We sell a line of science-fiction toys for children of 4 to 8 and have them made under contract. We need a push-along repair vehicle that picks up other toys of the line and carries them away.

1. Volume is 100,000 a year. Factory cost is at most US$4.00 each, without packaging.
2. The maker is a contract toy moulder. Assembly is by hand with screwdrivers, small presses and glue. It has no ultrasonic welding, and its presses for soft plastics take no side slides.
3. The finished toy fits a box space of 150 mm long, 135 mm wide and 130 mm high, and weighs at most 250 g.
4. It picks up our existing toys. They weigh up to 50 g and have flat sides. They are 10 to 40 mm wide, 15 to 60 mm long and 15 to 38 mm high. It raises them at least 10 mm.
5. One hand works the pick-up while the other steadies or pushes the vehicle.
6. The load stays held when the child lets go. Forcing the controls breaks nothing, and the squeeze on the load stays below 5 N.
7. It meets ASTM F963 for the age group. In particular, it bears a child's lean of 133 N on top of the body, and nothing a child can grasp breaks or comes off under a 70 N pull. Slots that moving pieces run in do not admit a 5 mm rod.
8. It rolls freely on hard floors and low carpet, and leaves no marks.
9. It lasts 5,000 pick-ups indoors, at 0 to 40 °C.
10. Colours are our beige with glossy black, and must not scratch off.

## Design

## What the load and the child ask for

A 50 g toy weighs 0.49 N. With soft pads at a friction of about 0.7, a squeeze of 1.5 N on each side holds 2 × 0.7 × 1.5 = 2.1 N, four times the load. Gripping is therefore easy. Misuse sizes the structure: 133 N on top and 70 N on anything that can be grasped.

## Where the load rides

| Choice | Taken | Weighed against it |
|---|---|---|
| Place of the load | Between the wheels, under the body | An arm in front must reach the middle of a 60 mm load. That takes over 30 mm of the 150 mm length and leaves the jaws exposed |
| Power | The child's hand | Motor, gears, switch and cells add parts and assembly work under a US$4.00 limit |
| Closing the jaws | Worm | A rack needs a separate catch, or the load drops when the child lets go. Spring tongs need a second control to open |
| Lifting | Press down, springs return | A second screw needs a second knob |

So the chassis is a U, open at the front, and a pod stands above it on four posts. The bay is 70 mm wide. Adding two 10.5 mm rails, two 1.2 mm gaps and two 14.5 mm tyres gives 122.4 mm overall, inside 135 mm.

The open bay has a price: no axle can cross it. Each wheel gets its own stub axle.

## One knob, two motions

Pressing the knob lowers a carrier by 13 mm. Turning it swings two jaws through 98° by a worm, in 98 × 15 / 360 = 4.1 turns. Folded, the jaws lie under the belly with 50 mm left above the floor. Fully open, their pads stand 48 mm apart, 8 mm more than the widest load. With the knob pressed, the carrier's underside is 43.7 mm above the floor and clears a 38 mm load.

Two springs of 0.5 mm wire have about 0.173 N/mm each. With 6 mm of preload they push up with 2 × 0.173 × 6 = 2.1 N. The grab and its load weigh about 0.7 N, so 1.4 N is left for friction. Full press takes 6.6 N.

## Holding on without squeezing hard

The worm has one start, module 1 and a 12 mm pitch diameter. Its lead angle is atan(1/12) = 4.8°, which locks at any friction above about 0.08. The jaws stay where the child leaves them.

A slip clutch sits between stem and worm: two prongs click round twelve flutes. It is set for about 65 N mm, an estimate still to be tested. At a worm friction of 0.2, and so an efficiency of 0.28, each pad then gets 65 × 15 × 0.28 / 2 / 45.5 = 3 N. A friction of 0.3 gives about 2 N. Grease, at about 0.1, would give 4.7 N, too close to the limit of 5 N, so the worm must run dry. The 1.5 N that the load needs takes about half that torque.

Both jaws come from one mould. One pivot lies half a lead (1.57 mm) higher, so two like jaws mesh on opposite sides of the worm. Their fingers are cranked apart, so the pads pass with 3.3 mm between them.

## Carrying a leaning child

The hump's top is at x = 43 mm and the rear posts at x = 37 mm, almost below it. The rear pair takes about 148 N, and the front pair is pulled up with 133 × 6 / 52.5 = 15 N, which its screws hold. The rear posts stand further inboard because the rear tyres take the room outside them.

The rear axle line carries 133 × 88.5 / 91 = 129 N. On an uneven floor one wheel may take all of it, 8.25 mm out from the boss. A 4 mm steel axle then sees 129 × 8.25 / 6.28 = 170 MPa, under mild steel's yield of about 250 MPa. An ABS boss that gripped 8.7 mm of axle would see about 129 / (4 × 8.7) × (1 + 6 × 12.6 / 8.7) = 36 MPa at its edge. That is close to ABS's yield of about 40 MPa. Every boss therefore grips 12 mm of axle: 129 / (4 × 12) × (1 + 6 × 14.25 / 12) = 22 MPa. A rib also ties the two rear bosses together, and the rear post sockets join it. The front ones stand 3 mm into the bay and leave 64 mm between them, enough for a 40 mm load.

## Pieces and how they are made

At 100,000 a year steel moulds pay. Colour goes into the plastic, so there is no paint to scratch or to pay for.

| Pieces | Material | Process and what it asks |
|---|---|---|
| Chassis | ABS | Moulded; four side slides form wheel arches and axle holes |
| Bottom cover, lower shell with posts, upper shell | ABS | Moulded; drafted, main walls 1.5 to 2 mm; the upper shell's flank lines take a side slide each |
| Canopy | Black ABS | Moulded in a polished cavity |
| Rear cap, knob, hubs, hub caps | ABS | Moulded; cored to even walls, except the flat hub caps |
| Stem | ABS | Moulded, split lengthwise so that it slides without draft |
| Carrier, lid | ABS | Moulded; the lid is 3.5 mm thick against the worm's thrust |
| Worm | Acetal | Moulded, split lengthwise; slides well on nylon |
| Jaws | PA6 | Moulded; the parting follows the crank |
| Pads | TPE | Moulded over the jaw tips, keyed through a hole |
| Tyres | TPE | Two mould halves; stretched and blown off the core |
| Axles | Steel C10C, zinc plated | Cold headed, tip knurled |
| Springs | Spring steel | Coiled |

The hollow in each tyre saves about 4 g, or 17 g for the set. Two ISO 8745 pins of 2 × 12 mm and fourteen 2.5 × 10 mm screws are bought. There are no cables.

The raised hatch, the side ribs, the flank lines and the round port in the rear deck are styling.

## Building it by hand

1. Stand the carrier in a nest, fit both jaws on their pins and screw the worm down between them.
2. Lower the lower shell over it, add the springs and screw on the lid. The grab is now captive.
3. Snap on the stem, add canopy and upper shell, then bond knob and rear cap.
4. Turn the pod over and drive six screws.
5. Stretch the tyres onto the hubs, press the axles through the hubs into the chassis, bond the hub caps and fix the cover with two screws.
6. Join chassis and pod with four screws up into the posts.

The six pod screws lie over the open bay, so a screwdriver reaches them with the chassis in place. The upper shell then lifts only about 27 mm before it meets the bonded knob. The grab is not meant to be repaired.

## Against the brief

| Need | Verdict |
|---|---|
| 1. Cost | Not costed: the moulder has to quote it. Hand power, one jaw mould, four like wheels and self-coloured plastic serve it |
| 2. Maker's means | Met: screws, press fits, snaps and glue; no side slides for soft parts |
| 3. Size | Met: 136 × 122.4 × 127 mm |
| 3. Mass | Estimated at 195 to 225 g. To be weighed |
| 4. Loads, lift | Met on width, height and 13 mm of lift; a 60 mm load ends 10 mm short of the bay's end. A 15 mm long one must stand within 2 mm of the middle for both pads to bear fully: aim and grip on 50 g to be tested |
| 5. One hand | One knob does both, but a 10 mm wide load takes one turn or more with the knob held down. To be tested with children |
| 6. Holding, squeeze | Locks by its lead angle; about 3 N by calculation with a dry worm. Clutch to be tested |
| 7. Lean | To be tested: axle and boss are sound by calculation, but the knurl's lasting strain in the boss and a lean on the nose or on the knob have still to be worked out |
| 7. Pull | Missed at the jaws. Stem flange: 1.1 MPa. Pads, tyres, canopy, glued joints, pressed axles and the stem's guide under a sideways pull to be tested |
| 7. Slots | Met: 4.6 mm at the widest |
| 7. Rest of ASTM F963 | Not shown: drops, materials and the finger gaps round the jaws have to be checked |
| 8. Rolling | To be tested, marks from the tyres included; the chassis clears the floor by 9 mm |
| 9. Life | To be tested, at 0 and 40 °C too |
| 10. Colour | Met: colour runs through the plastic |

The jaws are the weak spot. The clutch guards against a forced knob, but the worm locks against a hand on a jaw. A 70 N sideways pull gives 70 × 41 / 12.7 = 226 MPa at the root of the nylon finger, far past yield. This cannot stay: a stiff finger that bears it would be nearly twice as deep, and the open jaws have less than 2 mm left to the chassis. The finger must instead bend into line with the pull, which pull tests have to prove, teeth included; the knob will then need more turning to grip.

A press also closes the gap between knob and roof by 13 mm. A gap of 17 mm would shrink to 4 mm, and a finger under the knob could be pinched by the child's own press. The stem therefore holds the knob 29 mm above the roof: that leaves 29 - 13 = 16 mm for the finger, or 14.5 mm under the knob's collar, where ASTM F963 asks for 13 mm, and the toy stands 127 mm high, inside 130 mm.

The tall stem has a price: a 70 N sideways pull on the knob acts 31.5 mm above the roof. The stem sees 70 × 31.5 / 221 = 10 MPa, which ABS bears. Its guide in the upper shell is only 5.8 mm long, though, and its lower edge takes up to 70 × 31.5 / 5.8 = 380 N and its upper edge 450 N. The stress in its 1.6 mm wall has to be worked out, and pull tests have to prove that guide.

The model that follows still has the stiff fingers. How thin they must be to bend that far and still grip has to be worked out and tested before release.

design.py (build123d, millimetres) builds the pieces and their assembly, and ends with product, the parts list, where each made piece names the folder of its shop programs. Its other words: bodies: what moves as one, the first standing still; joins: how the copies of a body hold; joints: a tree, each at 0 in the pose drawn; stops: copies that meet at the end of a range; couples: gears, screws, belts and cables; rolls: how it runs on the floor; springs: their two ends; order: each copy with the way it comes from, and how far; show: about six seconds of the product at work; along: threaded on before the wire is fixed; carries: the load of its use; yearly: how many are made in a year; spec: the ratings, loads, sizes and flows of such a product; lead: screwed in along its way; tools: tool points with their payload. Part 1 of 2:

FILE: design.py
"""Toy repair vehicle: a pod on four posts over a U-shaped chassis, with a grab that its knob lowers and winds shut."""

import math
from bisect import bisect
from functools import cache
from itertools import accumulate

from build123d import *


# Mouldings
WALL = 1.8
POD_WALL = 2.0  # thick enough for a stepped lip
RIB = 1.1
DRAFT = 1.0
CORE_DRAFT = 0.5
PLAY = 0.1
RUN = 0.3  # clearance where two mouldings move on each other
LEAD_IN, CORNER_R, SPIGOT_L = 0.3, 0.6, 3

# Thread-forming screws 2.5 x 10
SCREW_D, SCREW_L, SCREW_HEAD_D, SCREW_HEAD_H = 2.5, 10, 4.8, 2.07
PILOT_D, CLEAR_D, BOSS_D, WELL_D, WELL_OUTER_D = 2.0, 2.8, 5.0, 5.4, 8.2

# Wheels; heights along the axle count from the inner end of the hub
WHEELBASE = 91
TYRE_D, TYRE_W, TYRE_FROM = 40, 14.5, 0.8
TYRE_WALL, TREAD_WALL = 2.8, 3.2  # the bead stretches by less than half to leave the mould's core
TYRE_BORE = 22.8  # 3 % under the hub; drawn unstretched
SHOULDER_R, BEAD_R, HOLLOW_R = 3.5, 1.2, 2
TREAD_W, TREAD_DEEP, GROOVE_W, SIPES, SIPE_ANGLE = 8, 0.4, 0.7, 40, 30
HUB_Y, HUB_D, HUB_W = 45.9, 23.5, 14
RIDGE_D, HUB_BORE, HUB_BOSS_D, HUB_RIBS = 26.4, 20.2, 7.4, 4
BEARING_D, BEARING_L, END_PLAY = 4.2, 10.9, 0.4  # the tyre's middle lies within the bearing
HUB_CAP_D, HUB_CAP_T, HUB_DOME = 21.4, 1.4, 0.8
HUB_SLOT_W, HUB_SLOT_L, HUB_LINE_AT, HUB_LINE_W, HUB_LINE_L = (0.6, 1.3), 10, 6.5, 0.5, 15
AXLE_D, AXLE_L, AXLE_HEAD_D, AXLE_HEAD_H = 4, 23.3, 6.5, 1.2  # the chassis grips 12 mm of it
KNURL_L, AXLE_GRIP = 10, 0.04  # the knurl is rolled up to 4.15 and bites into the chassis; drawn plain
AXLE_Z = TYRE_D / 2
AXLE_HEAD_Y = HUB_Y + BEARING_L + END_PLAY / 2
AXLE_TIP_Y = AXLE_HEAD_Y - AXLE_L
TYRE_MIDDLE = TYRE_FROM + TYRE_W / 2
HUB_CEILING = BEARING_L - 1.6
FRONT_WHEEL_TURN, REAR_WHEEL_TURN = 186, 4

# Chassis; heights count from its lower rim
CHASSIS_Z, CHASSIS_H, RAIL_H = 9, 24, 22.5
CHASSIS_NOSE, CHASSIS_TAIL = -63, 63.5
BAY_HALF, BAY_END, RAIL_Y = 35, 28.5, 45.5
RAIL_MIDDLE = (BAY_HALF + RAIL_Y) / 2
FLARE_X, FLARE, FLARE_R = -49, 1.5, 20
NOSE_R, BAY_R, TAIL_R, EDGE_R = 5, 4, 9, 1.5
BOX_Y, BOX_EDGE_R, STEP_X = 55.5, 2, 26.5
ARCH_R, ARCH_Y = 22, 44
BULKHEAD_X, FENDER_X = 22, 31
STRAKE_X, STRAKE_PITCH, STRAKE_D, STRAKE_H, STRAKES = 8.5, 3.7, 3, 21, 3
LUG_X, LUG_H = -54.5, 5.5
DECK_RISE, DECK_INSET = 2, 1.2
PLINTH_X, PLINTH_R, PLINTH_H = 66, 19.5, 1.5
PORT_X, PORT_D, PORT_DEEP, PORT_RIM_H = 54.5, 12, 8, 1
SILL_H, SILL_T = 5, 0.5
BOX_SEAM_X, BOX_SEAM_Z, BOX_SEAM_W, BOX_SEAM_DEEP = 17, 12, 0.5, 0.3
AXLE_HIGH = AXLE_Z - CHASSIS_Z
AXLE_BOSS_W, AXLE_POCKET_W, THRUST_D = 7.4, 4.2, 7
# Each axle's place, and the underside of the roof that its boss hangs from
AXLE_BOSSES = ((-WHEELBASE / 2, RAIL_H - WALL), (WHEELBASE / 2, CHASSIS_H + DECK_RISE - WALL))
COVER_Z, COVER_T, RAIL_BOSS_L = 2.2, 1.5, 4.2
COVER_WELL_H = CHASSIS_H - WALL - COVER_Z
RAIL_SCREWS = [(LUG_X, s * RAIL_MIDDLE) for s in (-1, 1)]

# Posts, moulded with the lower shell
POST_D, COLLAR_D, COLLAR_H = 8, 10.5, 5.5
POST_BORE, POST_PILOT_L = 4.4, 8
FRONT_POST, REAR_POST = (-15.5, 45), (37, 33)
POSTS = [(x, s * y) for x, y in (FRONT_POST, REAR_POST) for s in (-1, 1)]
POST_Z = CHASSIS_Z + CHASSIS_H

# Pod; heights count from the seam. A row is (x, half width, height, fullness of the section),
# an end is (x, share of the width and of the height that is left there, fullness).
SEAM_Z = 70
POD_NOSE, POD_FULL, POD_TAIL, POD_HALF = -70.5, -20, 61.5, 31
POD_ROWS = ((-30, POD_HALF, 22, 4), (11, POD_HALF, 22, 4), (21, POD_HALF, 24.5, 3.7), (31, POD_HALF, 27, 3.4), (50, POD_HALF, 25, 3.4))
POD_END = (POD_TAIL, 0.95, 0.1, 3.4)
CANOPY_ROWS = ((POD_FULL, POD_HALF + 0.3, 23.5, 4.5), (-14, POD_HALF + 0.3, 23.5, 4.5))
CANOPY_END = (POD_NOSE, 0, 0.1, 2.1)
CANOPY_X, CANOPY_LEAN = -17.5, 12.5
BELLY_H = 10.5
BELLY_ROWS = ((POD_FULL, POD_HALF, BELLY_H, 3.5), (52, POD_HALF, BELLY_H, 3.5))
CHIN_END, BELLY_END = (POD_NOSE, 0, 0.1, 2.8), (POD_TAIL, 0.95, 0.25, 3.5)
WING_Y, WING_HALF, WING_H, WING_NOSE, WING_TAIL, WING_TAIL_R = 41.5, 9.5, 4.5, -37, 64.5, 3
WING_ROWS = ((POD_FULL, WING_HALF, WING_H, 5.5), (WING_TAIL - WING_TAIL_R, WING_HALF, WING_H, 5.5))
WING_ENDS = ((WING_NOSE, 0, 0.25, 2.8), (WING_TAIL, 0.8, 0.65, 5.5))
ROOT_IN, ROOT_OUT, ROOT_H, CHIN_WEB_X = 26, 37, 4, -27
LEDGE_X, LEDGE_Y, LEDGE_H = (-8, 59), 32.5, 6
LIP_H, LIP_T, SKIRT_T, CANOPY_GAP = 1, 0.9, 0.9, 0.2
LINE_X, LINE_Y, LINE_Z, LINE_W = (-11, 29), 29.7, 11, 0.8
BUTTON_AT, BUTTON_TILT, BUTTON_D, BUTTON_DOME_D = (36, 26, 20.5), 38, 9.5, 6
BUTTON_PLACE = Location(BUTTON_AT, (BUTTON_TILT - 90, 0, 0))
TURRET_X, TURRET_D, TURRET_Z = 43, 17, 28
CAP_D, CAP_H, CAP_TOP_D, CAP_TOP_H, CAP_SPIGOT_D = 16.5, 1.5, 12.5, 1.5, 11
HATCH_X, HATCH_L, HATCH_W, HATCH_R, HATCH_Z = 6.5, 11, 27, 2, 22.5
POST_FOOT, POST_HEAD = POST_Z - SEAM_Z, -WING_H - COLLAR_H
WELL_Z, ARCH_RIB_Z = 8, 17
CROSS_RIB_Y, CROSS_RIB_Z = 46, 1.7
POD_SCREWS = [(x, s * y) for x, y in ((2, 20.5), (23, 20.5)) for s in (-1, 1)]
CANOPY_SCREWS = [(-40, s * 12) for s in (-1, 1)]

# Knob and stem; heights count from the seam, with the knob up
KNOB_X, KNOB_Z, KNOB_D, KNOB_H, KNOB_LOBES = -12, 51, 24.5, 5, 6  # pressed, the knob leaves 16 mm for a finger
LOBE_R, SCALLOP_R, KNOB_TOP_R, KNOB_FOOT_R, KNOB_TURN = 4.5, 4, 2.5, 1.5, -18
KNOB_COLLAR_D, KNOB_COLLAR_H, KNOB_DOME_D, KNOB_DOME_H = 17.5, 1.5, 16, 1
LOBE_AT = KNOB_D / 2 - LOBE_R
LOBE_CORE_D, LOBE_CORE_AT = 1.6, 9.8
STEM_D = 15
STEM_BORE, STEM_TOP = STEM_D - 2 * WALL, KNOB_Z + KNOB_H - 1.5
STOP_D, STOP_T, KEY_W, KEY_H = 18.6, 1.4, 2, 2.5

# The grab. Pressing the knob lowers a carrier against two springs; turning it swings two jaws by a worm
STROKE, JAW_SWING = 13, 98

# Worm and sectors. One start at a lead angle of 4.8 degrees locks itself, so the jaws stay as they are set
MODULE, PRESSURE_ANGLE, WHEEL_TEETH, SECTOR_TEETH, WORM_PITCH_D, BACKLASH = 1, 20, 15, 7, 12, 0.25
SHIFT, ROOT_FILLET = 0.5, 0.3  # stout teeth, since a hand on a jaw bears on them and not on the clutch
LEAD, SECTOR_R = math.pi * MODULE, WHEEL_TEETH * MODULE / 2
SECTOR_ROOT_R, SECTOR_TIP_R = SECTOR_R + (SHIFT - 1.25) * MODULE, SECTOR_R + (SHIFT + 1) * MODULE
WORM_D, WORM_CORE_D, WORM_BORE, WORM_Z, WORM_COLLAR_T, JOURNAL_D = WORM_PITCH_D + 2 * MODULE, 9.3, 6, (-8.5, 3), 1.4, 11.4
KNOB_RANGE = JAW_SWING * WHEEL_TEETH

FLUTES, FLUTE_CREST_D, FLUTE_ROOT_D, FLUTE_Z = 12, 10, 11.3, (27.5, 33)
PRONG_GAP, PRONG_TOP, PAWL_D = 5.8, 31.5, 11

# Jaws on ISO 8745 grooved pins, drawn folded; places count from the pivot. One pivot lies half a lead higher,
# so that two like jaws mesh on the two sides of the worm
PIVOT_Y, PIVOT_Z = WORM_PITCH_D / 2 + SECTOR_R + SHIFT * MODULE, {-1: -4, 1: -4 + LEAD / 2}
PIN_D, PIN_L, PIN_GRIP = 2, 12, 0.02
JAW_W, JAW_T, JAW_SLOT = 4, 4.6, 4.3  # no slot admits a 5 mm rod
CHEEK_R = SECTOR_TIP_R + RUN
JAW_DROP = CHEEK_R + LEAD / 2 + JAW_T / 2
JAW_KNEE, JAW_ELBOW, JAW_TIP, JAW_BEND_R = (-7, -JAW_DROP), (-30.5, -JAW_DROP), (-45, -7), 4
CRANK, CRANK_X = 1.5, (-16, -26)  # each finger steps away from the other, so that the pads pass with all their play
JAW_CHAMFER = 0.6  # leads a finger's knee into its notch in the belly
PAD_AT = (*JAW_TIP, -CRANK)
PAD_D, TONGUE_D, TONGUE_W, PAD_KEY_D = 6, 4, 2, 1.6

# Carrier, its lid and springs, and the shaft that it slides in
CARRIER_D, CARRIER_W, CARRIER_L, CARRIER_R, CARRIER_WALL = 18, 12.4, 46, 1.5, 1.7
CARRIER_FOOT, SHAFT_TOP = PIVOT_Z[-1] - CHEEK_R, -0.2
LID_T, LID_L = 3.5, 49.6  # thick over the carrier, against the worm's thrust; its ends reach over the shaft
LID_TOP = SHAFT_TOP + STROKE + WALL
CARRIER_FLOOR, CARRIER_TOP = CARRIER_FOOT + WALL, LID_TOP - LID_T
CARRIER_LIP, SHAFT_WALL, NOTCH_Y, NOTCH_Z, SPINDLE_H = 1.4, 1.5, 31, -2.6, 3.5
LID_SCREW_Y = 12.4  # next to the worm, whose thrust they take when a hand pinches the jaws, and clear of the stem's flange
LOW_POCKET_Y, POCKET_FLOOR, LID_PEG_H = 9.5, (2, 3.6), 1.5
WEB_CORE_D, WEB_CORE_AT = 1.6, (CARRIER_W / 4, 9)  # cores the web between barrel and screw
POCKET_Y = (LID_SCREW_Y + SCREW_D / 2 + WALL, CARRIER_L / 2 - CARRIER_WALL)
POCKET_X = (CARRIER_WALL, CARRIER_W / 2 - CARRIER_WALL)
LID_SCREWS = [(s * CARRIER_W / 4, s * LID_SCREW_Y) for s in (-1, 1)]
STOP_Z = LID_TOP + STOP_T + 2 * PLAY
SPRING_D, SPRING_WIRE, SPRING_COILS, SPRING_PRELOAD = 8.5, 0.5, 7, 6  # the pair gives 2.1 N at rest and 6.6 N pressed
SPRING_X, SPRING_FOOT, SPRING_TOP = 16.5, -8, LID_TOP - 1.2
GUIDE_W, GUIDE_T, GUIDE_TOP, EAR_W, EAR_HOLE = 6.4, 1.6, 19.6, 11.5, 7.2

UP = (Align.CENTER, Align.CENTER, Align.MIN)
PAST_SEAM = 0.5


def slope(degrees):
    return math.tan(math.radians(degrees))


def peg(d, z0, z1, draft=CORE_DRAFT):
    """A round pin that is d across at z0 and narrows toward z1; a negative draft widens it."""
    axis = Plane((0, 0, z0), z_dir=(0, 0, z1 - z0))
    if not draft:
        return Solid.make_cylinder(d / 2, abs(z1 - z0), axis)
    return Solid.make_cone(d / 2, d / 2 - abs(z1 - z0) * slope(draft), abs(z1 - z0), axis)


def coring(d, z0, z1, draft=DRAFT):
    """A blind hollow from its mouth at z0 to its floor at z1, with a rounded corner."""
    hollow = peg(d, z0, z1, draft)
    return hollow.fillet(CORNER_R, hollow.edges().filter_by_position(Axis.Z, *about(z1, PLAY)))


def block(x, y, z, draft=CORE_DRAFT):
    """A block over the spans x and y at z[0] that narrows toward z[1]; a negative draft widens it."""
    long, wide, high, up = x[1] - x[0], y[1] - y[0], abs(z[1] - z[0]), z[1] > z[0]
    lean = high * slope(draft)
    base = Plane((x[0], y[up], z[0]), x_dir=(1, 0, 0), z_dir=(0, -1 if up else 1, 0))
    return Solid.make_wedge(long, high, wide, lean, lean, long - lean, wide - lean, base)


def drafted(outline, z0, z1, draft=DRAFT):
    """An outline at z0, raised to z1 with draft."""
    prism = Solid.extrude(outline.face().moved(Pos(0, 0, z0)), (0, 0, z1 - z0))
    return prism.draft(prism.faces().sort_by(Axis.Z)[1:-1], Plane.XY.offset(z0), draft)


def about(middle, width):
    return middle - width / 2, middle + width / 2


def both_sides(solid):
    return [solid, solid.mirror(Plane.XZ)]


def both_ways(solid):
    return [solid, solid.rotate(Axis.Z, 180)]


def section(x, half, high, fullness, side):
    """Half a superellipse across x, with draft, that starts a little past the seam."""
    high += PAST_SEAM
    lean = min(slope(1.5) * high, half / 2)
    turns = [k * math.pi / 400 for k in range(401)]
    rise = [math.sin(t) ** (2 / fullness) if 0 < k < 400 else 0 for k, t in enumerate(turns)]
    fine = [Vector(x, (half - lean * r) * math.copysign(abs(math.cos(t)) ** (2 / fullness), math.cos(t)), side * (high * r - PAST_SEAM))
            for t, r in zip(turns, rise)]
    run = [0, *accumulate((b - a).length for a, b in zip(fine, fine[1:]))]
    spots = [run[-1] * (k / 16 - math.sin(k * math.pi / 8) / 12) for k in range(17)]
    points = [fine[0]]
    for s in spots[1:-1]:
        i = bisect(run, s) - 1
        points.append(fine[i] + (fine[i + 1] - fine[i]) * ((s - run[i]) / (run[i + 1] - run[i])))
    ways = [Vector(0, -lean, way * side * high).normalized() * spots[1] for way in (1, -1)]
    arch = Edge.make_spline([*points, fine[-1]], ways, parameters=list(range(17)), scale=False)
    return Wire([arch, Edge.make_line(fine[-1], fine[0])])


def rounded(row, end, inset):
    """Rows that close a body on a quarter ellipse, from row to end."""
    x, half, high, fullness = row
    tip, keep_half, keep_high, tip_fullness = end
    depth = tip - x - math.copysign(inset, tip - x)
    turns = [math.radians(a) for a in range(8, 89, 8)]
    return [(x + depth * math.sin(t), half * (keep_half + (1 - keep_half) * math.cos(t)), high * (keep_high + (1 - keep_high) * math.cos(t)),
             tip_fullness + (fullness - tip_fullness) * math.cos(t)) for t in turns]


def faired(rows, count=49):
    """Rows on curves through the given ones that never overshoot, closer together toward the ends."""
    steps = [math.dist(a[:3], b[:3]) for a, b in zip(rows, rows[1:])]
    rates = [[(v - u) / h for u, v in zip(a, b)] for a, b, h in zip(rows, rows[1:], steps)]
    slopes = [rates[0], *([2 * p * q / (p + q) if p * q > 0 else 0 for p, q in zip(a, b)] for a, b in zip(rates, rates[1:])), rates[-1]]
    out = []
    for i in range(count):
        share = i / (count - 1)
        s, k = sum(steps) * (share - math.sin(2 * math.pi * share) / 9), 0
        while k < len(steps) - 1 and s > steps[k]:
            s, k = s - steps[k], k + 1
        t, h = s / steps[k], steps[k]
        out.append([(1 + 2 * t) * (1 - t) ** 2 * a + t * (1 - t) ** 2 * h * p + t * t * (3 - 2 * t) * b + t * t * (t - 1) * h * q
                    for a, b, p, q in zip(rows[k], rows[k + 1], slopes[k], slopes[k + 1])])
    return out


@cache
def hull(rows, nose, tail, inset, side):
    """A smooth body through rows, above (side 1) or below (-1) the seam and inset from the skin."""
    rows = [(x, half - inset, high - inset, fullness) for x, half, high, fullness in rows]
    rows = (rounded(rows[0], nose, inset)[::-1] if nose else []) + rows + (rounded(rows[-1], tail, inset) if tail else [])
    return Solid.make_loft([section(*row, side) for row in faired(rows)])


def pod_hull(inset=0):
    return hull(POD_ROWS, None, POD_END, inset, 1)


def canopy_hull(inset=0):
    return hull(CANOPY_ROWS, CANOPY_END, None, inset, 1)


def belly_hull(inset=0):
    return hull(BELLY_ROWS, CHIN_END, BELLY_END, inset, -1)


def wing_hulls(side, inset=0):
    return [hull(WING_ROWS, *WING_ENDS, inset, side).moved(Pos(0, s * WING_Y)) for s in (-1, 1)]


def root_rooms(side, inset=POD_WALL):
    """The passages that join the inside of each wing to the inside of the pod."""
    return both_sides(block((CANOPY_X + inset + PLAY, POD_TAIL - inset - 2), (ROOT_IN - 2, ROOT_OUT + 1), (-side, side * (ROOT_H - inset)), DRAFT))


def root_webs(side, start):
    return both_sides(block((start, POD_TAIL + 0.4), (ROOT_IN, ROOT_OUT), (-side, side * ROOT_H), DRAFT))


def canopy_joint(gap=0):
    """The leaning plane on which canopy and upper shell meet; its normal points to the tail."""
    return Plane((CANOPY_X - gap, 0, 0), x_dir=(0, 1, 0), z_dir=(1, 0, slope(CANOPY_LEAN)))


@cache
def seam_outline(inset):
    """The plan of pod and wings at the seam."""
    with BuildSketch() as plan:
        for nose, tail, y, half in ((POD_NOSE, POD_TAIL, 0, POD_HALF), *((WING_NOSE, WING_TAIL, s * WING_Y, WING_HALF) for s in (-1, 1))):
            with Locations((POD_FULL, y)):
                Ellipse(POD_FULL - nose - inset, half - inset)
                Rectangle(tail - POD_FULL - inset, 2 * (half - inset), align=(Align.MIN, Align.CENTER))
        fillet(plan.vertices().group_by(Axis.X)[-1], WING_TAIL_R - inset)
        with Locations((CANOPY_X + inset, 0)):
            Rectangle(POD_TAIL - CANOPY_X - 2 * inset, 2 * WING_Y, align=(Align.MIN, Align.CENTER))
    return plan.sketch


@cache
def chassis_outline(inset=0, boxes=False):
    """The U of the chassis at its lower rim, with or without the side boxes."""
    half = [(BAY_END + inset, BAY_HALF + inset), (FLARE_X, BAY_HALF + inset), (CHASSIS_NOSE + inset, BAY_HALF + FLARE + inset),
            (CHASSIS_NOSE + inset, RAIL_Y - inset), (CHASSIS_TAIL - inset, RAIL_Y - inset)]
    with BuildSketch() as plan:
        Polygon(*[(x, -y) for x, y in half], *half[::-1], align=None)
        for x, radius in ((BAY_END + inset, BAY_R + inset), (CHASSIS_TAIL - inset, TAIL_R - inset), (FLARE_X, FLARE_R)):
            fillet(plan.vertices().filter_by_position(Axis.X, *about(x, 0.01)), radius)
        if boxes:
            with Locations([(0, s * (RAIL_MIDDLE + BOX_Y - inset) / 2) for s in (-1, 1)]):
                Rectangle(2 * (BULKHEAD_X - inset), BOX_Y - inset - RAIL_MIDDLE)
    return plan.sketch


@cache
def deck_outline(inset):
    with BuildSketch() as plan:
        with Locations(((BAY_END + CHASSIS_TAIL) / 2, 0)):
            RectangleRounded(CHASSIS_TAIL - BAY_END - 2 * inset, 2 * (RAIL_Y - inset), TAIL_R - inset)
    return plan.sketch


@cache
def plinth_outline(inset):
    with BuildSketch() as plan:
        with Locations((PLINTH_X, 0)):
            Circle(PLINTH_R - inset)
        split(bisect_by=Plane.YZ.offset(CHASSIS_TAIL - DECK_INSET - 0.5 - inset), keep=Keep.BOTTOM)
        fillet(plan.vertices().group_by(Axis.X)[-1], 1)
    return plan.sketch


@cache
def nose_relief():
    """What rounds the lower corner of each rail's nose."""
    with BuildPart() as relief:
        with BuildSketch(Plane.XZ.shift_origin((CHASSIS_NOSE, 0, 0))):
            with BuildLine():
                rim = Polyline((0, NOSE_R - 0.5), (-30, NOSE_R - 0.5), (-30, -1), (NOSE_R, -1), (NOSE_R, 0))
                RadiusArc(rim @ 1, rim @ 0, NOSE_R + 1)
            make_face()
        extrude(amount=BOX_Y + 30, both=True)
    return relief.part


@cache
def screw_boss(z0, z1):
    # A cored boss that hangs from a roof down to its screw well at z0
    with BuildPart() as boss:
        add(peg(BOSS_D, z0, z1, -DRAFT))
        add(peg(PILOT_D, z0, z1), mode=Mode.SUBTRACT)
    return boss.part


def on_axle_line(x):
    """Places what is built along z on the chassis' axle line at x, toward +y."""
    return Location((x, 0, AXLE_HIGH), (-90, 0, 0))


def axle_corings(x, roof):
    # The blind hole that an axle's knurl is pressed into, and the pocket over it, which in front stops at the bay's wall
    floor = AXLE_TIP_Y + 0.4 if x > 0 else BAY_HALF + WALL + 0.6
    hole = peg(AXLE_D - AXLE_GRIP, AXLE_TIP_Y, RAIL_Y + 2, 0)
    pocket = block(about(0, AXLE_POCKET_W), (AXLE_HIGH - roof, -AXLE_BOSS_W / 2), (RAIL_Y + 2, floor))
    return [on_axle_line(x) * coring for coring in (hole, pocket)]


def wheel_arch():
    """The room for a wheel, along z from the middle of the chassis."""
    return peg(2 * ARCH_R, ARCH_Y, BOX_Y + 30, -CORE_DRAFT)


@cache
def side_box():
    """The box between two wheels, with its fender lips."""
    with BuildPart() as box:
        with BuildSketch(Plane.YZ) as profile:
            lean = CHASSIS_H * slope(DRAFT)
            Polygon((BAY_HALF, 0), (BOX_Y, 0), (BOX_Y - lean, CHASSIS_H), (BAY_HALF + lean, CHASSIS_H), align=None)
            fillet(profile.vertices().group_by(Axis.Y)[-1].sort_by(Axis.X)[-1], BOX_EDGE_R)
            fillet(profile.vertices().group_by(Axis.Y)[-1].sort_by(Axis.X)[0], 1.2)
        extrude(amount=WHEELBASE / 2, both=True)
        with Locations([on_axle_line(x) for x in about(0, WHEELBASE)]):
            add(wheel_arch(), mode=Mode.SUBTRACT)
        for x in ((STEP_X, WHEELBASE), (-WHEELBASE, -STEP_X)):
            add(block(x, (BAY_HALF - 1, ARCH_Y + 0.2), (-1, CHASSIS_H + 1), -CORE_DRAFT), mode=Mode.SUBTRACT)
        with Locations((STRAKE_X, BOX_Y - 0.2, 0)):
            with GridLocations(STRAKE_PITCH, 0, STRAKES, 1):
                add(strake(STRAKE_H))
        face = BOX_Y - BOX_SEAM_Z * slope(DRAFT)
        for x in ((BOX_SEAM_X, STEP_X), (-STEP_X, -BOX_SEAM_X)):
            add(block(x, (face - BOX_SEAM_DEEP, BOX_Y + 1), about(BOX_SEAM_Z, BOX_SEAM_W), 0), mode=Mode.SUBTRACT)
    return box.part


@cache
def strake(high):
    """An upright rib with a round head."""
    with BuildPart() as rib:
        add(peg(STRAKE_D, 0, high + STRAKE_D / 2))
        fillet(rib.edges().sort_by(Axis.Z)[-1], 0.4 * STRAKE_D)
    return rib.part


def make_chassis():
    roof, box_roof, deck = RAIL_H - WALL, CHASSIS_H - WALL, CHASSIS_H + DECK_RISE
    with BuildPart() as room:
        add(drafted(chassis_outline(WALL, True), 0, roof))
        fillet(room.edges().group_by(Axis.Z)[-1].group_by(Axis.X)[0], NOSE_R - WALL)
        add(both_sides(block(about(0, 2 * (BULKHEAD_X - WALL - 0.5)), (BAY_HALF + WALL + 0.5, BOX_Y - WALL - 0.5), (roof, box_roof), DRAFT)))
        add(drafted(deck_outline(DECK_INSET + WALL), roof, deck - WALL))
        add(drafted(plinth_outline(WALL), deck - WALL, deck - WALL + PLINTH_H))
        # Cores the front axle bosses below their axles, where they stand into the bay
        add(both_sides(block(about(-WHEELBASE / 2, AXLE_POCKET_W), (AXLE_TIP_Y, BAY_HALF + WALL + 0.5), (0, AXLE_HIGH - AXLE_BOSS_W / 2 - RUN), DRAFT)))
        # Screw bosses, port sleeve, axle bosses and the rib that ties the rear pair together
        add(both_sides(block(about(LUG_X, RAIL_BOSS_L), (BAY_HALF + 1, RAIL_Y - 1), (COVER_Z + COVER_T, deck), -CORE_DRAFT)), mode=Mode.SUBTRACT)
        with Locations(POSTS[2:]):
            add(peg(COLLAR_D, box_roof, deck, -DRAFT), mode=Mode.SUBTRACT)
        with Locations((PORT_X, 0)):
            add(peg(PORT_D + 2 * RIB, deck + PLINTH_H - PORT_DEEP, deck + PLINTH_H, -DRAFT), mode=Mode.SUBTRACT)
        for x, _ in AXLE_BOSSES:
            boss = block(about(x, AXLE_BOSS_W), (AXLE_TIP_Y - 1.5, RAIL_Y - 1), (AXLE_HIGH - AXLE_BOSS_W / 2, deck), -CORE_DRAFT)
            add(both_sides(boss.fillet(AXLE_BOSS_W / 2 - 0.5, boss.edges().filter_by(Axis.Y).group_by(Axis.Z)[0])), mode=Mode.SUBTRACT)
        tie = (WHEELBASE - AXLE_BOSS_W) / 2 + RIB
        add(block(about(tie, RIB), about(0, 2 * AXLE_TIP_Y - 2), (AXLE_HIGH - 1, deck), -CORE_DRAFT), mode=Mode.SUBTRACT)
        # Each rear socket joins the deck's wall and that rib
        add(both_sides(block((BAY_END + WALL, tie), about(REAR_POST[1], POST_D), (box_roof, deck), -DRAFT)), mode=Mode.SUBTRACT)
    with BuildPart() as chassis:
        add(drafted(chassis_outline(), 0, RAIL_H))
        fillet(chassis.edges().group_by(Axis.Z)[-1].group_by(Axis.X)[0], NOSE_R)
        fillet(chassis.faces().sort_by(Axis.Z)[-1].edges().filter_by(lambda e: e.center().X > CHASSIS_NOSE + 1.5 * NOSE_R), EDGE_R)
        add(nose_relief(), mode=Mode.SUBTRACT)
        add(drafted(deck_outline(DECK_INSET), roof, deck))
        fillet(chassis.edges().group_by(Axis.Z)[-1], 1)
        add(drafted(plinth_outline(0), deck - 0.8, deck + PLINTH_H))
        with Locations((PORT_X, 0)):
            add(peg(PORT_D + 2 * RIB, deck + PLINTH_H, deck + PLINTH_H + PORT_RIM_H, DRAFT))
        add(both_sides(side_box()))
        add(both_sides(block((FLARE_X + 2, BAY_END - BAY_R), (BAY_HALF - SILL_T, BAY_HALF + 1), (0, SILL_H), DRAFT)))
        # The front axle bosses stand into the bay, and reach down to the rim so that the mould opens
        bay_boss = block(about(-WHEELBASE / 2, AXLE_POCKET_W + 2 * WALL), (AXLE_TIP_Y - WALL, BAY_HALF + 1.4), (0, AXLE_HIGH + AXLE_BOSS_W / 2), DRAFT)
        add(both_sides(bay_boss.fillet(CORNER_R, bay_boss.edges().group_by(Axis.Z)[-1])))
        for x, _ in AXLE_BOSSES:  # thrust faces for the hubs
            add(both_sides(on_axle_line(x) * peg(THRUST_D, RAIL_Y - 0.5, HUB_Y - END_PLAY / 2, 5)))
        with Locations([(LUG_X, s * (BAY_HALF + FLARE / 2)) for s in (-1, 1)]):
            add(strake(LUG_H))
        for posts, top in ((POSTS[:2], CHASSIS_H + COLLAR_H), (POSTS[2:], deck + COLLAR_H)):
            with Locations(posts):
                add(peg(COLLAR_D, CHASSIS_H - 0.2, top, DRAFT))
        add(room.part, mode=Mode.SUBTRACT)
        # Pockets behind the fender lips
        for x in ((BULKHEAD_X, FENDER_X), (-FENDER_X, -BULKHEAD_X)):
            add(both_sides(block(x, (RAIL_Y + 0.3, BOX_Y - WALL), (0, box_roof), CORE_DRAFT)), mode=Mode.SUBTRACT)
        with Locations([(x, y, CHASSIS_H) for x, y in POSTS]):
            add(peg(POST_D + 2 * PLAY, 0, COLLAR_H + DECK_RISE + 1, -CORE_DRAFT), mode=Mode.SUBTRACT)
            Cylinder(CLEAR_D / 2, 3 * WALL, mode=Mode.SUBTRACT)
        with Locations((PORT_X, 0)):
            add(peg(PORT_D, deck + PLINTH_H + PORT_RIM_H + 1, roof - PORT_DEEP, DRAFT), mode=Mode.SUBTRACT)
        with Locations(RAIL_SCREWS):
            add(peg(PILOT_D, COVER_Z + COVER_T, roof), mode=Mode.SUBTRACT)
        for x, top in AXLE_BOSSES:
            add([cut for coring in axle_corings(x, top) for cut in both_sides(coring)], mode=Mode.SUBTRACT)
    return chassis.part


def make_bottom_cover():
    # Closes the chassis; its wells reach up to the roof, so that one screw at each post holds cover, chassis and pod
    with BuildPart() as cover:
        add(drafted(chassis_outline(WALL + RUN, True), 0, COVER_T))
        with Locations(POSTS):
            add(peg(WELL_OUTER_D, COVER_WELL_H, COVER_T, -CORE_DRAFT))
            add(peg(WELL_D, COVER_WELL_H - WALL, 0, -CORE_DRAFT), mode=Mode.SUBTRACT)
        with Locations(RAIL_SCREWS + POSTS):
            Cylinder(CLEAR_D / 2, COVER_WELL_H, align=UP, mode=Mode.SUBTRACT)
    return cover.part


@cache
def carrier_outline(grow=0):
    """The plan of the carrier: a barrel for the worm, and a cheek on each side for a jaw."""
    with BuildSketch() as plan:
        Circle(CARRIER_D / 2 + grow)
        RectangleRounded(CARRIER_W + 2 * grow, CARRIER_L + 2 * grow, CARRIER_R + grow)
    return plan.sketch


def carrier_shaft(grow=0):
    # The opening that the carrier slides in, and the notches that the jaws swing out into
    shaft = drafted(carrier_outline(RUN + grow), -BELLY_H - 1, SHAFT_TOP + (-0.5 if grow else 0.5), CORE_DRAFT)
    notch = block(about(-JAW_SLOT / 2, JAW_SLOT + RUN + 2 * grow), (PIVOT_Y, NOTCH_Y + grow), (-BELLY_H - 1, NOTCH_Z + grow))
    return [shaft, *both_ways(notch)]


@cache
def post():
    """A post with its collar, hanging from a wing, still without its bore."""
    with BuildPart() as leg:
        add(peg(POST_D, POST_FOOT, POST_HEAD, -CORE_DRAFT))
        chamfer(leg.edges().sort_by(Axis.Z)[0], 2 * LEAD_IN)
        add(peg(COLLAR_D, POD_WALL - WING_H, POST_HEAD, DRAFT))
    return leg.part


def make_lower_shell():
    rib_x = (CARRIER_W / 2 + RUN, CARRIER_W / 2 + RUN + SHAFT_WALL)
    with BuildPart() as fittings:  # screw wells, the carrier's shaft, cross ribs out to the front posts, spring seats and guides
        with Locations(POD_SCREWS + CANOPY_SCREWS):
            add(peg(WELL_OUTER_D, WELL_Z, -BELLY_H, -DRAFT))
        with Locations((KNOB_X, 0)):
            add(drafted(carrier_outline(RUN + SHAFT_WALL + PLAY), -BELLY_H - 1, SHAFT_TOP, CORE_DRAFT))
            add(both_ways(block((-sum(rib_x) / 2, RUN / 2 + SHAFT_WALL), (PIVOT_Y, NOTCH_Y + SHAFT_WALL), (-BELLY_H - 1, NOTCH_Z + SHAFT_WALL))))
            add(both_ways(block(rib_x, about(0, 2 * CROSS_RIB_Y), (-BELLY_H - 1, SHAFT_TOP))))
            add(both_sides(block(rib_x, (CARRIER_D / 2 - 1, CROSS_RIB_Y), (-BELLY_H - 1, CROSS_RIB_Z))))
        with Locations([(KNOB_X + s * SPRING_X, 0) for s in (-1, 1)]):
            add(peg(SPRING_D + 1, -BELLY_H, SPRING_FOOT))
            add([block(about(0, long), about(0, wide), (SPRING_FOOT, GUIDE_TOP)) for long, wide in ((GUIDE_W, GUIDE_T), (GUIDE_T, GUIDE_W))])
    with BuildPart() as room:
        add([belly_hull(POD_WALL), *wing_hulls(-1, POD_WALL), *root_rooms(-1)])
        add(fittings.part, mode=Mode.SUBTRACT)
    with BuildPart() as shell:
        add([belly_hull(), *wing_hulls(-1), *root_webs(-1, CHIN_WEB_X)])
        split(bisect_by=Plane.XY, keep=Keep.BOTTOM)
        add(room.part, mode=Mode.SUBTRACT)
        add(fittings.part.split(Plane.XY, Keep.TOP))
        extrude(seam_outline(POD_WALL - LIP_T - PLAY / 2) - seam_outline(POD_WALL - PLAY / 2), LIP_H)
        with Locations(POSTS):
            add(post())
            add([peg(POST_BORE, POST_FOOT + POST_PILOT_L, -1, -CORE_DRAFT), peg(PILOT_D, POST_FOOT, POST_FOOT + POST_PILOT_L + 1)], mode=Mode.SUBTRACT)
        with Locations(POD_SCREWS + CANOPY_SCREWS):
            add(peg(WELL_D, WELL_Z - WALL, -BELLY_H - 1, -DRAFT), mode=Mode.SUBTRACT)
            Cylinder(CLEAR_D / 2, WELL_Z + 1, align=UP, mode=Mode.SUBTRACT)
        with Locations((KNOB_X, 0)):
            add(carrier_shaft(), mode=Mode.SUBTRACT)
    return shell.part


@cache
def button():
    """A round boss on the shoulder of the hump."""
    with BuildPart() as boss:
        with BuildSketch(Plane.XZ):
            with BuildLine():
                rim = Polyline((0, 2.2), (0, -1.4), (BUTTON_D / 2 + 0.6, -1.4), (BUTTON_D / 2 - 0.7, 0.9), (BUTTON_DOME_D / 2, 0.9))
                TangentArc(rim @ 0, rim @ 1, tangent=(1, 0))
            make_face()
        revolve()
    return boss.part.solid().moved(BUTTON_PLACE)


def make_upper_shell():
    with BuildPart() as ledge:
        add(block(LEDGE_X, (ROOT_IN + 1, LEDGE_Y), (1, LEDGE_H), DRAFT))
        fillet(ledge.edges().group_by(Axis.Z)[-1], 1.4)
    with BuildPart() as room:
        add([pod_hull(POD_WALL), *wing_hulls(1, POD_WALL), *root_rooms(1)])
        with Locations((TURRET_X, 0)):
            add(peg(TURRET_D - 2 * POD_WALL, TURRET_Z - POD_WALL, TURRET_Z - 8, -25))
        add(both_sides(Solid.make_sphere(6.5).moved(BUTTON_PLACE * Pos(0, 0, -7.5))))
        # Bosses, and the stem's collar with its cross rib
        with Locations(POD_SCREWS):
            add(screw_boss(WELL_Z, TURRET_Z), mode=Mode.SUBTRACT)
        with Locations((KNOB_X, 0)):
            add(peg(STOP_D, STOP_Z, TURRET_Z, -DRAFT), mode=Mode.SUBTRACT)
            add(block(about(0, RIB), about(0, 2 * POD_HALF), (ARCH_RIB_Z, TURRET_Z), -CORE_DRAFT), mode=Mode.SUBTRACT)
    with BuildPart() as shell:
        add(pod_hull())
        split(bisect_by=canopy_joint(), keep=Keep.TOP)
        add([*wing_hulls(1), *root_webs(1, CANOPY_X + PLAY), *both_sides(ledge.part.solid()), *both_sides(button())])
        with Locations((TURRET_X, 0)):
            add(peg(TURRET_D, TURRET_Z, TURRET_Z - 6, -25))
        with BuildSketch(Plane.XY.offset(HATCH_Z).shift_origin((HATCH_X, 0, HATCH_Z))):
            RectangleRounded(HATCH_L, HATCH_W, HATCH_R)
        extrude(amount=-POD_WALL)
        split(bisect_by=Plane.XY, keep=Keep.TOP)
        add(room.part, mode=Mode.SUBTRACT)
        extrude(seam_outline(SKIRT_T), LIP_H + 2 * PLAY, mode=Mode.SUBTRACT)
        add(both_sides(block(LINE_X, (LINE_Y, POD_HALF + 1), about(LINE_Z, LINE_W), 0)), mode=Mode.SUBTRACT)
        with Locations((KNOB_X, 0)):
            add(peg(STEM_D + RUN + PLAY, STOP_Z, TURRET_Z), mode=Mode.SUBTRACT)
        with Locations((TURRET_X, 0, TURRET_Z)):
            Cylinder(CAP_SPIGOT_D / 2 + PLAY, 3 * POD_WALL, mode=Mode.SUBTRACT)
    return shell.part


def make_canopy():
    with BuildPart() as room:
        add(canopy_hull(POD_WALL))
        with Locations(CANOPY_SCREWS):
            add(screw_boss(WELL_Z, TURRET_Z), mode=Mode.SUBTRACT)
    with BuildPart() as canopy:
        add(canopy_hull())
        split(bisect_by=Plane.XY, keep=Keep.TOP)
        split(bisect_by=canopy_joint(CANOPY_GAP), keep=Keep.BOTTOM)
        add(room.part, mode=Mode.SUBTRACT)
        extrude(seam_outline(SKIRT_T), LIP_H + 2 * PLAY, mode=Mode.SUBTRACT)
    return canopy.part


def make_rear_cap():
    with BuildPart() as cap:
        add([peg(CAP_D, 0, CAP_H, 5), peg(CAP_TOP_D, CAP_H, CAP_H + CAP_TOP_H, 5)])
        fillet([e for e in cap.edges().filter_by(GeomType.CIRCLE) if e.center().Z > 1 and abs(e.radius - CAP_TOP_D / 2) > 0.01], 0.7)
        # Spigot and coring
        add(peg(CAP_SPIGOT_D, 0, -SPIGOT_L))
        chamfer(cap.edges().sort_by(Axis.Z)[0], LEAD_IN)
        add(coring(CAP_SPIGOT_D - 2 * RIB, -SPIGOT_L, CAP_H), mode=Mode.SUBTRACT)
    return cap.part


def make_knob():
    roof = STEM_TOP - KNOB_Z
    with BuildPart() as knob:
        with BuildSketch() as outline:
            with PolarLocations(LOBE_AT, KNOB_LOBES):
                Circle(LOBE_R)
            Circle(LOBE_AT)
            fillet(outline.vertices().group_by(SortBy.DISTANCE)[0], SCALLOP_R)
        extrude(amount=KNOB_H)
        fillet(knob.edges().group_by(Axis.Z)[-1], KNOB_TOP_R)
        fillet(knob.edges().group_by(Axis.Z)[0], KNOB_FOOT_R)
        add(peg(KNOB_COLLAR_D, 0, -KNOB_COLLAR_H, DRAFT))
        with BuildSketch(Plane.XZ):
            with BuildLine():
                crown = Polyline((0, KNOB_H + KNOB_DOME_H), (0, KNOB_H), (KNOB_DOME_D / 2, KNOB_H))
                TangentArc(crown @ 0, crown @ 1, tangent=(1, 0))
            make_face()
        revolve()
        # Coring, spigot and key
        add(peg(STEM_D + RUN, -KNOB_COLLAR_H, roof), mode=Mode.SUBTRACT)
        with PolarLocations(LOBE_CORE_AT, KNOB_LOBES):
            add(peg(LOBE_CORE_D, 0, roof - 1, DRAFT), mode=Mode.SUBTRACT)
        add(peg(STEM_BORE, roof, -KNOB_COLLAR_H - 1))  # the stem's bore is wider up here, by its draft
        chamfer(knob.edges().sort_by(Axis.Z)[0], LEAD_IN)
        add(block(about(0, KEY_W), about(0, STEM_D + 2), (roof, roof - KEY_H + 2 * PLAY)))
        add(coring(STEM_BORE - 3, -KNOB_COLLAR_H - 1, roof + 0.5), mode=Mode.SUBTRACT)
    return knob.part


def make_stem():
    stop, tube = STOP_D / 2, STEM_D / 2
    with BuildPart() as stem:
        with BuildSketch(Plane.XZ):  # a tube, and a flange that traps it between lid and collar
            Polygon((0, LID_TOP), (stop, LID_TOP), (stop, LID_TOP + STOP_T - PLAY), (tube, LID_TOP + STOP_T),
                    (tube, STEM_TOP - LEAD_IN), (tube - LEAD_IN, STEM_TOP), (0, STEM_TOP), align=None)
        revolve()
        # The clutch's flutes, whose crests the worm's pawls snap over, and the key slot for the knob
        add(peg(FLUTE_CREST_D, FLUTE_Z[0], LID_TOP, -CORE_DRAFT), mode=Mode.SUBTRACT)
        add(peg(FLUTE_CREST_D + 4 * LEAD_IN, LID_TOP, LID_TOP + 1.5, 22), mode=Mode.SUBTRACT)
        with BuildSketch(Plane.XY.offset(FLUTE_Z[0])):
            Circle(FLUTE_CREST_D / 2)
            with PolarLocations(0, FLUTES // 4, angular_range=90):
                RegularPolygon(FLUTE_ROOT_D / 2, 4)
        extrude(amount=FLUTE_Z[1] - FLUTE_Z[0], mode=Mode.SUBTRACT)
        add(peg(STEM_BORE, FLUTE_Z[1], STEM_TOP, -CORE_DRAFT), mode=Mode.SUBTRACT)
        with Locations((0, 0, STEM_TOP)):
            Box(KEY_W + 2 * PLAY, STOP_D, 2 * KEY_H, mode=Mode.SUBTRACT)
    return stem.part


def make_worm():
    # A right-hand worm, so that the jaws shut clockwise; its forked top is the slip clutch
    core, tip, pitch_r, prong = WORM_CORE_D / 2, WORM_D / 2, WORM_PITCH_D / 2, (FLUTE_CREST_D - RUN) / 2
    collar, fork, pawl = CARRIER_TOP - 2 * PLAY, LID_TOP - 2 * PLAY, FLUTE_Z[0] + 2 * PLAY
    with BuildPart() as groove:
        with BuildLine() as turn:
            Helix(LEAD, LEAD, pitch_r)
        with BuildSketch(Plane.XZ):
            flank = [(pitch_r + rise, (LEAD / 2 + BACKLASH) / 2 + rise * slope(PRESSURE_ANGLE)) for rise in (-1.25 * MODULE, 1.25 * MODULE)]
            Polygon(*[(r, -z) for r, z in flank], *flank[::-1], align=None)
        sweep(path=turn.line, is_frenet=True)
    with BuildPart() as worm:
        with BuildSketch(Plane.XZ):
            Polygon((0, CARRIER_FLOOR), (core - LEAD_IN, CARRIER_FLOOR), (core, CARRIER_FLOOR + LEAD_IN),
                    (core, WORM_Z[0]), (tip, WORM_Z[0] + 0.8), (tip, WORM_Z[1] - 0.8), (core, WORM_Z[1]),
                    (core, collar - WORM_COLLAR_T - 1), (tip, collar - WORM_COLLAR_T), (tip, collar), (JOURNAL_D / 2, collar),
                    (JOURNAL_D / 2, fork), (prong, fork), (prong, PRONG_TOP - 2 * LEAD_IN), (prong - 2 * LEAD_IN, PRONG_TOP), (0, PRONG_TOP), align=None)
        revolve()
        first = PIVOT_Z[1] - LEAD * (90 - KNOB_TURN) / 360  # a groove faces each jaw's tooth
        for k in range(-3, 3):
            add(groove.part.moved(Pos(0, 0, first + k * LEAD)), mode=Mode.SUBTRACT)
        with BuildPart(mode=Mode.PRIVATE) as pawls:
            with BuildSketch(Plane.XY.offset(pawl)):
                RegularPolygon(FLUTE_ROOT_D / 2 - PLAY / 2, 4)
            extrude(amount=PRONG_TOP - pawl - 1)
            with BuildSketch(Plane.XZ):
                Polygon((0, pawl), (PAWL_D / 2, pawl), (PAWL_D / 2, pawl + 1.5), (prong - 2 * PLAY, PRONG_TOP - 1), (0, PRONG_TOP - 1), align=None)
            revolve(mode=Mode.INTERSECT)
        add(pawls.part)
        add(both_sides(Rot(-90, 0, 0) * block(about(0, PRONG_GAP), (-PRONG_TOP - 1, -fork - 0.5), (0, tip), -CORE_DRAFT)), mode=Mode.SUBTRACT)
        add(coring(WORM_BORE, CARRIER_FLOOR, fork - WALL, CORE_DRAFT), mode=Mode.SUBTRACT)
    return worm.part


@cache
def tooth():
    """An involute tooth of a jaw's sector, along x."""
    base = SECTOR_R * math.cos(math.radians(PRESSURE_ANGLE))
    involute = lambda r: math.tan(math.acos(base / r)) - math.acos(base / r)
    half = lambda r: (math.pi / 2 + 2 * SHIFT * slope(PRESSURE_ANGLE)) / WHEEL_TEETH + involute(SECTOR_R) - involute(r)
    radii = [base + (SECTOR_TIP_R - base) * (k / 4) ** 2 for k in range(5)]
    flank = [Vector(r * math.cos(half(r)), r * math.sin(half(r))) for r in radii]
    foot = Vector(SECTOR_ROOT_R, 0).rotate(Axis.Z, math.degrees(half(base) + ROOT_FILLET / base))
    with BuildSketch() as face:
        with BuildLine():
            Line((0, 0), foot)
            TangentArc(flank[0], foot, tangent=-flank[0])
            Spline(flank)
            Line(flank[-1], (flank[-1].X, 0))
            mirror(about=Plane.XZ)
        make_face()
    return face.sketch


@cache
def pad_room():
    # What a pad takes up round the thin, pierced tongue at a jaw's tip
    with BuildPart() as room:
        with Locations(PAD_AT):
            Cylinder(PAD_D / 2, JAW_W)
        with BuildSketch(Plane.XY.offset(-CRANK)):
            reach = Vector(JAW_ELBOW) - Vector(JAW_TIP)
            with Locations(Vector(JAW_TIP) + reach / 2):
                SlotCenterToCenter(reach.length, TONGUE_D, rotation=math.degrees(math.atan2(reach.Y, reach.X)))
            with Locations(JAW_TIP):
                Circle(PAD_KEY_D / 2, mode=Mode.SUBTRACT)
        extrude(amount=TONGUE_W / 2, both=True, mode=Mode.SUBTRACT)
    return room.part


def cranked_slab(low, high):
    """What lies between two heights over the middle of a jaw, following its finger's crank."""
    reach = -2 * JAW_TIP[0]
    middle = [(reach, 0), (CRANK_X[0], 0), (CRANK_X[1], -CRANK), (-reach, -CRANK)]
    outline = [(x, -reach, z + low) for x, z in middle] + [(x, -reach, z + high) for x, z in middle[::-1]]
    return Solid.extrude(Face(Wire.make_polygon(outline)), (0, 2 * reach, 0))


def make_jaw():
    # A toothed sector about z with a long bowed finger. The two jaws lie side by side, so that they shut fully
    # and fold past each other under the belly
    step = 360 / WHEEL_TEETH
    with BuildPart() as jaw:
        with BuildSketch():
            with BuildLine():
                FilletPolyline((0, 0), JAW_KNEE, JAW_ELBOW, JAW_TIP, radius=JAW_BEND_R)
                offset(amount=JAW_T / 2)
            make_face()
        extrude(amount=JAW_W, both=True)
        add(cranked_slab(*about(0, JAW_W)), mode=Mode.INTERSECT)
        chamfer(jaw.edges().filter_by(Plane.XY).filter_by(lambda e: e.center().X > CRANK_X[0] + 1), JAW_CHAMFER)
        with BuildSketch():
            Circle(SECTOR_ROOT_R)
            with PolarLocations(0, SECTOR_TEETH, 180 + step, -SECTOR_TEETH * step):
                add(tooth())
        extrude(amount=JAW_W / 2, both=True)
        Cylinder(PIN_D / 2 + PLAY, JAW_W, mode=Mode.SUBTRACT)
        add(pad_room(), mode=Mode.SUBTRACT)
    return jaw.part


def make_pad():
    # A soft tip that is moulded over the jaw and keyed through its tongue
    with BuildPart() as pad:
        add(pad_room())
    return pad.part


@cache
def cheek_relief():
    # What rounds the carrier's lower ends about the pivots
    with BuildPart() as relief:
        with BuildSketch(Plane.YZ):
            with Locations((0, PIVOT_Z[-1])):
                Rectangle(2 * CARRIER_L, 2 * CHEEK_R, align=(Align.CENTER, Align.MAX))
                SlotCenterToCenter(2 * PIVOT_Y, 2 * CHEEK_R, mode=Mode.SUBTRACT)
        extrude(amount=CARRIER_D, both=True)
    return relief.part


def jaw_window(side):
    """How high the slot of that side's jaw is open to the outside; the finger meets its top when fully open."""
    droop = math.radians(180 - JAW_SWING - math.degrees(math.atan2(JAW_DROP, -JAW_KNEE[0])))
    return PIVOT_Z[side] - (CARRIER_L / 2 - CARRIER_WALL - PIVOT_Y) * math.tan(droop) + JAW_T / 2 / math.cos(droop)


def pin_holes(reach=CARRIER_W / 2):
    return [Solid.make_cylinder((PIN_D - PIN_GRIP) / 2, CARRIER_W / 2 + reach, Plane((-CARRIER_W / 2, s * PIVOT_Y, z), z_dir=(1, 0, 0))) for s, z in PIVOT_Z.items()]


def make_carrier():
    # Holds worm and jaws, and slides in the lower shell; a lip under the belly is its upper stop
    end = CARRIER_L / 2 - CARRIER_WALL
    with BuildPart() as carrier:
        add(drafted(carrier_outline(), -BELLY_H, CARRIER_TOP, CORE_DRAFT))
        with BuildSketch(Plane.XY.offset(-BELLY_H)):
            add(carrier_outline())
            Circle(CARRIER_D / 2 + CARRIER_LIP)
        extrude(amount=BELLY_H + CARRIER_FOOT)
        add(cheek_relief(), mode=Mode.SUBTRACT)
        chamfer(carrier.edges().group_by(Axis.Z)[-1], LEAD_IN)
        barrel = peg(WORM_D + 2 * RUN, CARRIER_FLOOR, CARRIER_TOP, -CORE_DRAFT)
        add(barrel.fillet(WALL / 2, barrel.edges().group_by(Axis.Z)[0]), mode=Mode.SUBTRACT)
        add(peg(WORM_BORE - RUN, CARRIER_FLOOR, CARRIER_FLOOR + SPINDLE_H))
        add(peg(WORM_BORE / 2, CARRIER_FOOT, CARRIER_FLOOR + SPINDLE_H - 1.5), mode=Mode.SUBTRACT)
        for side, turn in ((1, 0), (-1, 180)):
            slot, window = (-JAW_SLOT, 0), jaw_window(side)
            cuts = [block(slot, (WORM_CORE_D / 2, end), (window, CARRIER_TOP), -CORE_DRAFT),
                    block(slot, (WORM_CORE_D / 2, CARRIER_L), (window, CARRIER_FOOT), -CORE_DRAFT),
                    block(POCKET_X, POCKET_Y, (CARRIER_TOP, POCKET_FLOOR[1])),
                    Pos(WEB_CORE_AT) * peg(WEB_CORE_D, CARRIER_TOP, POCKET_FLOOR[1]),
                    block(POCKET_X, (LOW_POCKET_Y, end), (CARRIER_FOOT, POCKET_FLOOR[0]))]
            add([cut.rotate(Axis.Z, turn) for cut in cuts], mode=Mode.SUBTRACT)
        with Locations(LID_SCREWS):
            add(peg(PILOT_D, CARRIER_TOP, POCKET_FLOOR[0] - 1), mode=Mode.SUBTRACT)
        add(pin_holes(), mode=Mode.SUBTRACT)
    return carrier.part


def make_carrier_lid():
    # Shuts the worm in; its ears sit on the springs, and ears and ends land on the shaft at the end of the stroke
    with BuildPart() as lid:
        with BuildSketch(Plane.XY.offset(LID_T)):
            add(carrier_outline())
            RectangleRounded(CARRIER_W, LID_L, CARRIER_R)
            SlotCenterToCenter(2 * SPRING_X, EAR_W)
        extrude(amount=-WALL)
        add(drafted(carrier_outline(-RUN), LID_T - WALL, 0, -DRAFT))
        add(peg(JOURNAL_D + RUN, LID_T, 0, -CORE_DRAFT), mode=Mode.SUBTRACT)
        with Locations(LID_SCREWS):
            add(peg(CLEAR_D, LID_T, 0, -CORE_DRAFT), mode=Mode.SUBTRACT)
        with Locations([(s * SPRING_X, 0) for s in (-1, 1)]):
            Cylinder(EAR_HOLE / 2, LID_T, align=UP, mode=Mode.SUBTRACT)
            Cylinder(SPRING_D / 2 + 2 * PLAY, SPRING_TOP - CARRIER_TOP, align=UP, mode=Mode.SUBTRACT)
        pegs = [(low + PLAY, high - PLAY) for low, high in (POCKET_X, POCKET_Y)]
        add(both_ways(block(*pegs, (0, -LID_PEG_H), 10)))
    return lid.part

def make_hub():
    # Turns on its axle and carries the tyre on a ridge
    seat, ridge, start = HUB_D / 2, RIDGE_D / 2, TYRE_FROM + BEAD_R / 2
    low, high = about(TYRE_MIDDLE, TYRE_W - 2 * TYRE_WALL)
    with BuildPart() as hub:
        with BuildSketch(Plane.XZ):
            Polygon((0, start), (seat - LEAD_IN, start), (seat, start + LEAD_IN), (seat, low), (ridge - PLAY, low + LEAD_IN), (ridge, TYRE_MIDDLE),
                    (ridge - PLAY, high - LEAD_IN), (seat, high), (seat, HUB_W), (0, HUB_W), align=None)
        revolve()
        add(coring(HUB_BORE + 0.6, start, HUB_CEILING), mode=Mode.SUBTRACT)
        add(coring(HUB_BORE, HUB_W, BEARING_L), mode=Mode.SUBTRACT)
        add(peg(HUB_CAP_D + PLAY, HUB_W - HUB_CAP_T, HUB_W, -DRAFT), mode=Mode.SUBTRACT)
        add(peg(HUB_BOSS_D, 0, HUB_CEILING, -CORE_DRAFT))
        with PolarLocations(0, HUB_RIBS, 45):
            add(block((BEARING_D / 2 + 0.5, HUB_BORE / 2 + 0.5), about(0, RIB), (HUB_CEILING, low)))
        add(peg(BEARING_D, BEARING_L, 0, -CORE_DRAFT), mode=Mode.SUBTRACT)
        chamfer(hub.edges().filter_by(GeomType.CIRCLE).filter_by(lambda e: abs(e.radius - BEARING_D / 2) < PLAY), LEAD_IN)
    return hub.part


def make_hub_cap():
    """The domed face of a wheel, with its slot and line; it hides the axle's head."""
    rim = HUB_CAP_D / 2
    with BuildPart() as cap:
        with BuildSketch(Plane.XZ):
            with BuildLine():
                edge = Polyline((0, HUB_CAP_T + HUB_DOME), (0, 0), (rim - LEAD_IN, 0), (rim, LEAD_IN), (rim, HUB_CAP_T))
                TangentArc(edge @ 0, edge @ 1, tangent=(1, 0))
            make_face()
        revolve()
        with BuildSketch(Plane.XY.offset(HUB_CAP_T - 2 * PLAY)):
            narrow, wide = (w / 2 for w in HUB_SLOT_W)
            Polygon((0, -narrow), (HUB_SLOT_L, -wide), (HUB_SLOT_L, wide), (0, narrow), align=None)
        extrude(amount=2, mode=Mode.SUBTRACT)
        with Locations((-HUB_LINE_AT, 0, HUB_CAP_T + PLAY / 2)):
            Box(HUB_LINE_W, HUB_LINE_L, 2, align=UP, mode=Mode.SUBTRACT)
    return cap.part


def make_tyre():
    outer, seat = TYRE_D / 2, TYRE_BORE / 2
    with BuildPart() as tyre:
        with BuildSketch(Plane.XZ) as profile:
            with Locations((seat, 0)):
                Rectangle(outer - seat, TYRE_W, align=(Align.MIN, Align.CENTER))
            fillet(profile.vertices().group_by(Axis.X)[-1], SHOULDER_R)
            fillet(profile.vertices().group_by(Axis.X)[0], BEAD_R)
            with Locations((outer - TREAD_WALL, 0)):  # hollow
                RectangleRounded(outer, TYRE_W - 2 * TYRE_WALL, HOLLOW_R, align=(Align.MAX, Align.CENTER), mode=Mode.SUBTRACT)
            with Locations([(outer, z) for z in (0, *about(0, TREAD_W))]):
                Rectangle(2 * TREAD_DEEP, GROOVE_W, mode=Mode.SUBTRACT)
        revolve()
        sipe = Solid.make_box(2, GROOVE_W, TREAD_W / 2 / math.cos(math.radians(SIPE_ANGLE)), Plane((outer - TREAD_DEEP + 0.1, -GROOVE_W / 2, 0)))
        with PolarLocations(0, SIPES):
            add([sipe.rotate(Axis.X, SIPE_ANGLE), sipe.rotate(Axis.X, 180 - SIPE_ANGLE).rotate(Axis.Z, 180 / SIPES)], mode=Mode.SUBTRACT)
    return tyre.part


def make_axle():
    # A fixed stub axle whose knurled end bottoms in the chassis, which leaves the hub its end play under the head
    with BuildPart() as axle:
        Cylinder(AXLE_D / 2, AXLE_L, align=UP)
        chamfer(axle.edges().sort_by(Axis.Z)[-1], LEAD_IN)
        with Locations((0, 0, -AXLE_HEAD_H)):
            Cylinder(AXLE_HEAD_D / 2, AXLE_HEAD_H, align=UP)
        fillet(axle.edges().filter_by(GeomType.CIRCLE).group_by(SortBy.RADIUS)[-1], LEAD_IN)
    return axle.part


def make_spring():
    with BuildPart() as spring:
        with BuildSketch():
            Circle(SPRING_D / 2)
            Circle(SPRING_D / 2 - SPRING_WIRE, mode=Mode.SUBTRACT)
        extrude(amount=SPRING_TOP - SPRING_FOOT)
    return spring.part


def make_pivot_pin():
    # ISO 8745 grooved pin: its grooved half bites into the carrier and the jaw turns on its smooth half; drawn plain
    with BuildPart() as pin:
        Cylinder(PIN_D / 2, PIN_L, align=UP)
        chamfer(pin.edges().filter_by(GeomType.CIRCLE), 0.2)
    return pin.part


def make_screw():
    """Pan-head thread-forming screw with a cross recess."""
    shank, head = SCREW_D / 2, SCREW_HEAD_D / 2
    with BuildPart() as screw:
        with BuildSketch(Plane.XZ):
            Polygon((0, -SCREW_L), (0.25, -SCREW_L), (shank, 2 - SCREW_L), (shank, 0), (head, 0), (head, 1.2), (head - 0.75, SCREW_HEAD_H), (0, SCREW_HEAD_H), align=None)
        revolve()
        with Locations((0, 0, SCREW_HEAD_H)):
            for turn in (0, 90):
                Box(2.6, 0.6, 2.4, rotation=(0, 0, turn), mode=Mode.SUBTRACT)
    return screw.part


# Wheel stations: name, x, side, and how far the wheel stands turned
WHEELS = [(f"{end} {hand} wheel", x, side, turn) for hand, side in (("left", -1), ("right", 1))
          for end, x, turn in (("front", -WHEELBASE / 2, FRONT_WHEEL_TURN), ("rear", WHEELBASE / 2, REAR_WHEEL_TURN))]


def on_axle(x, side, turn, y):
    return Location((x, side * y, AXLE_Z), (-90 * side, 0, turn))


def on_pivot(side):
    return Location((KNOB_X - side * JAW_SLOT / 2, side * PIVOT_Y, SEAM_Z + PIVOT_Z[side]), (90, 90 * side, 0))
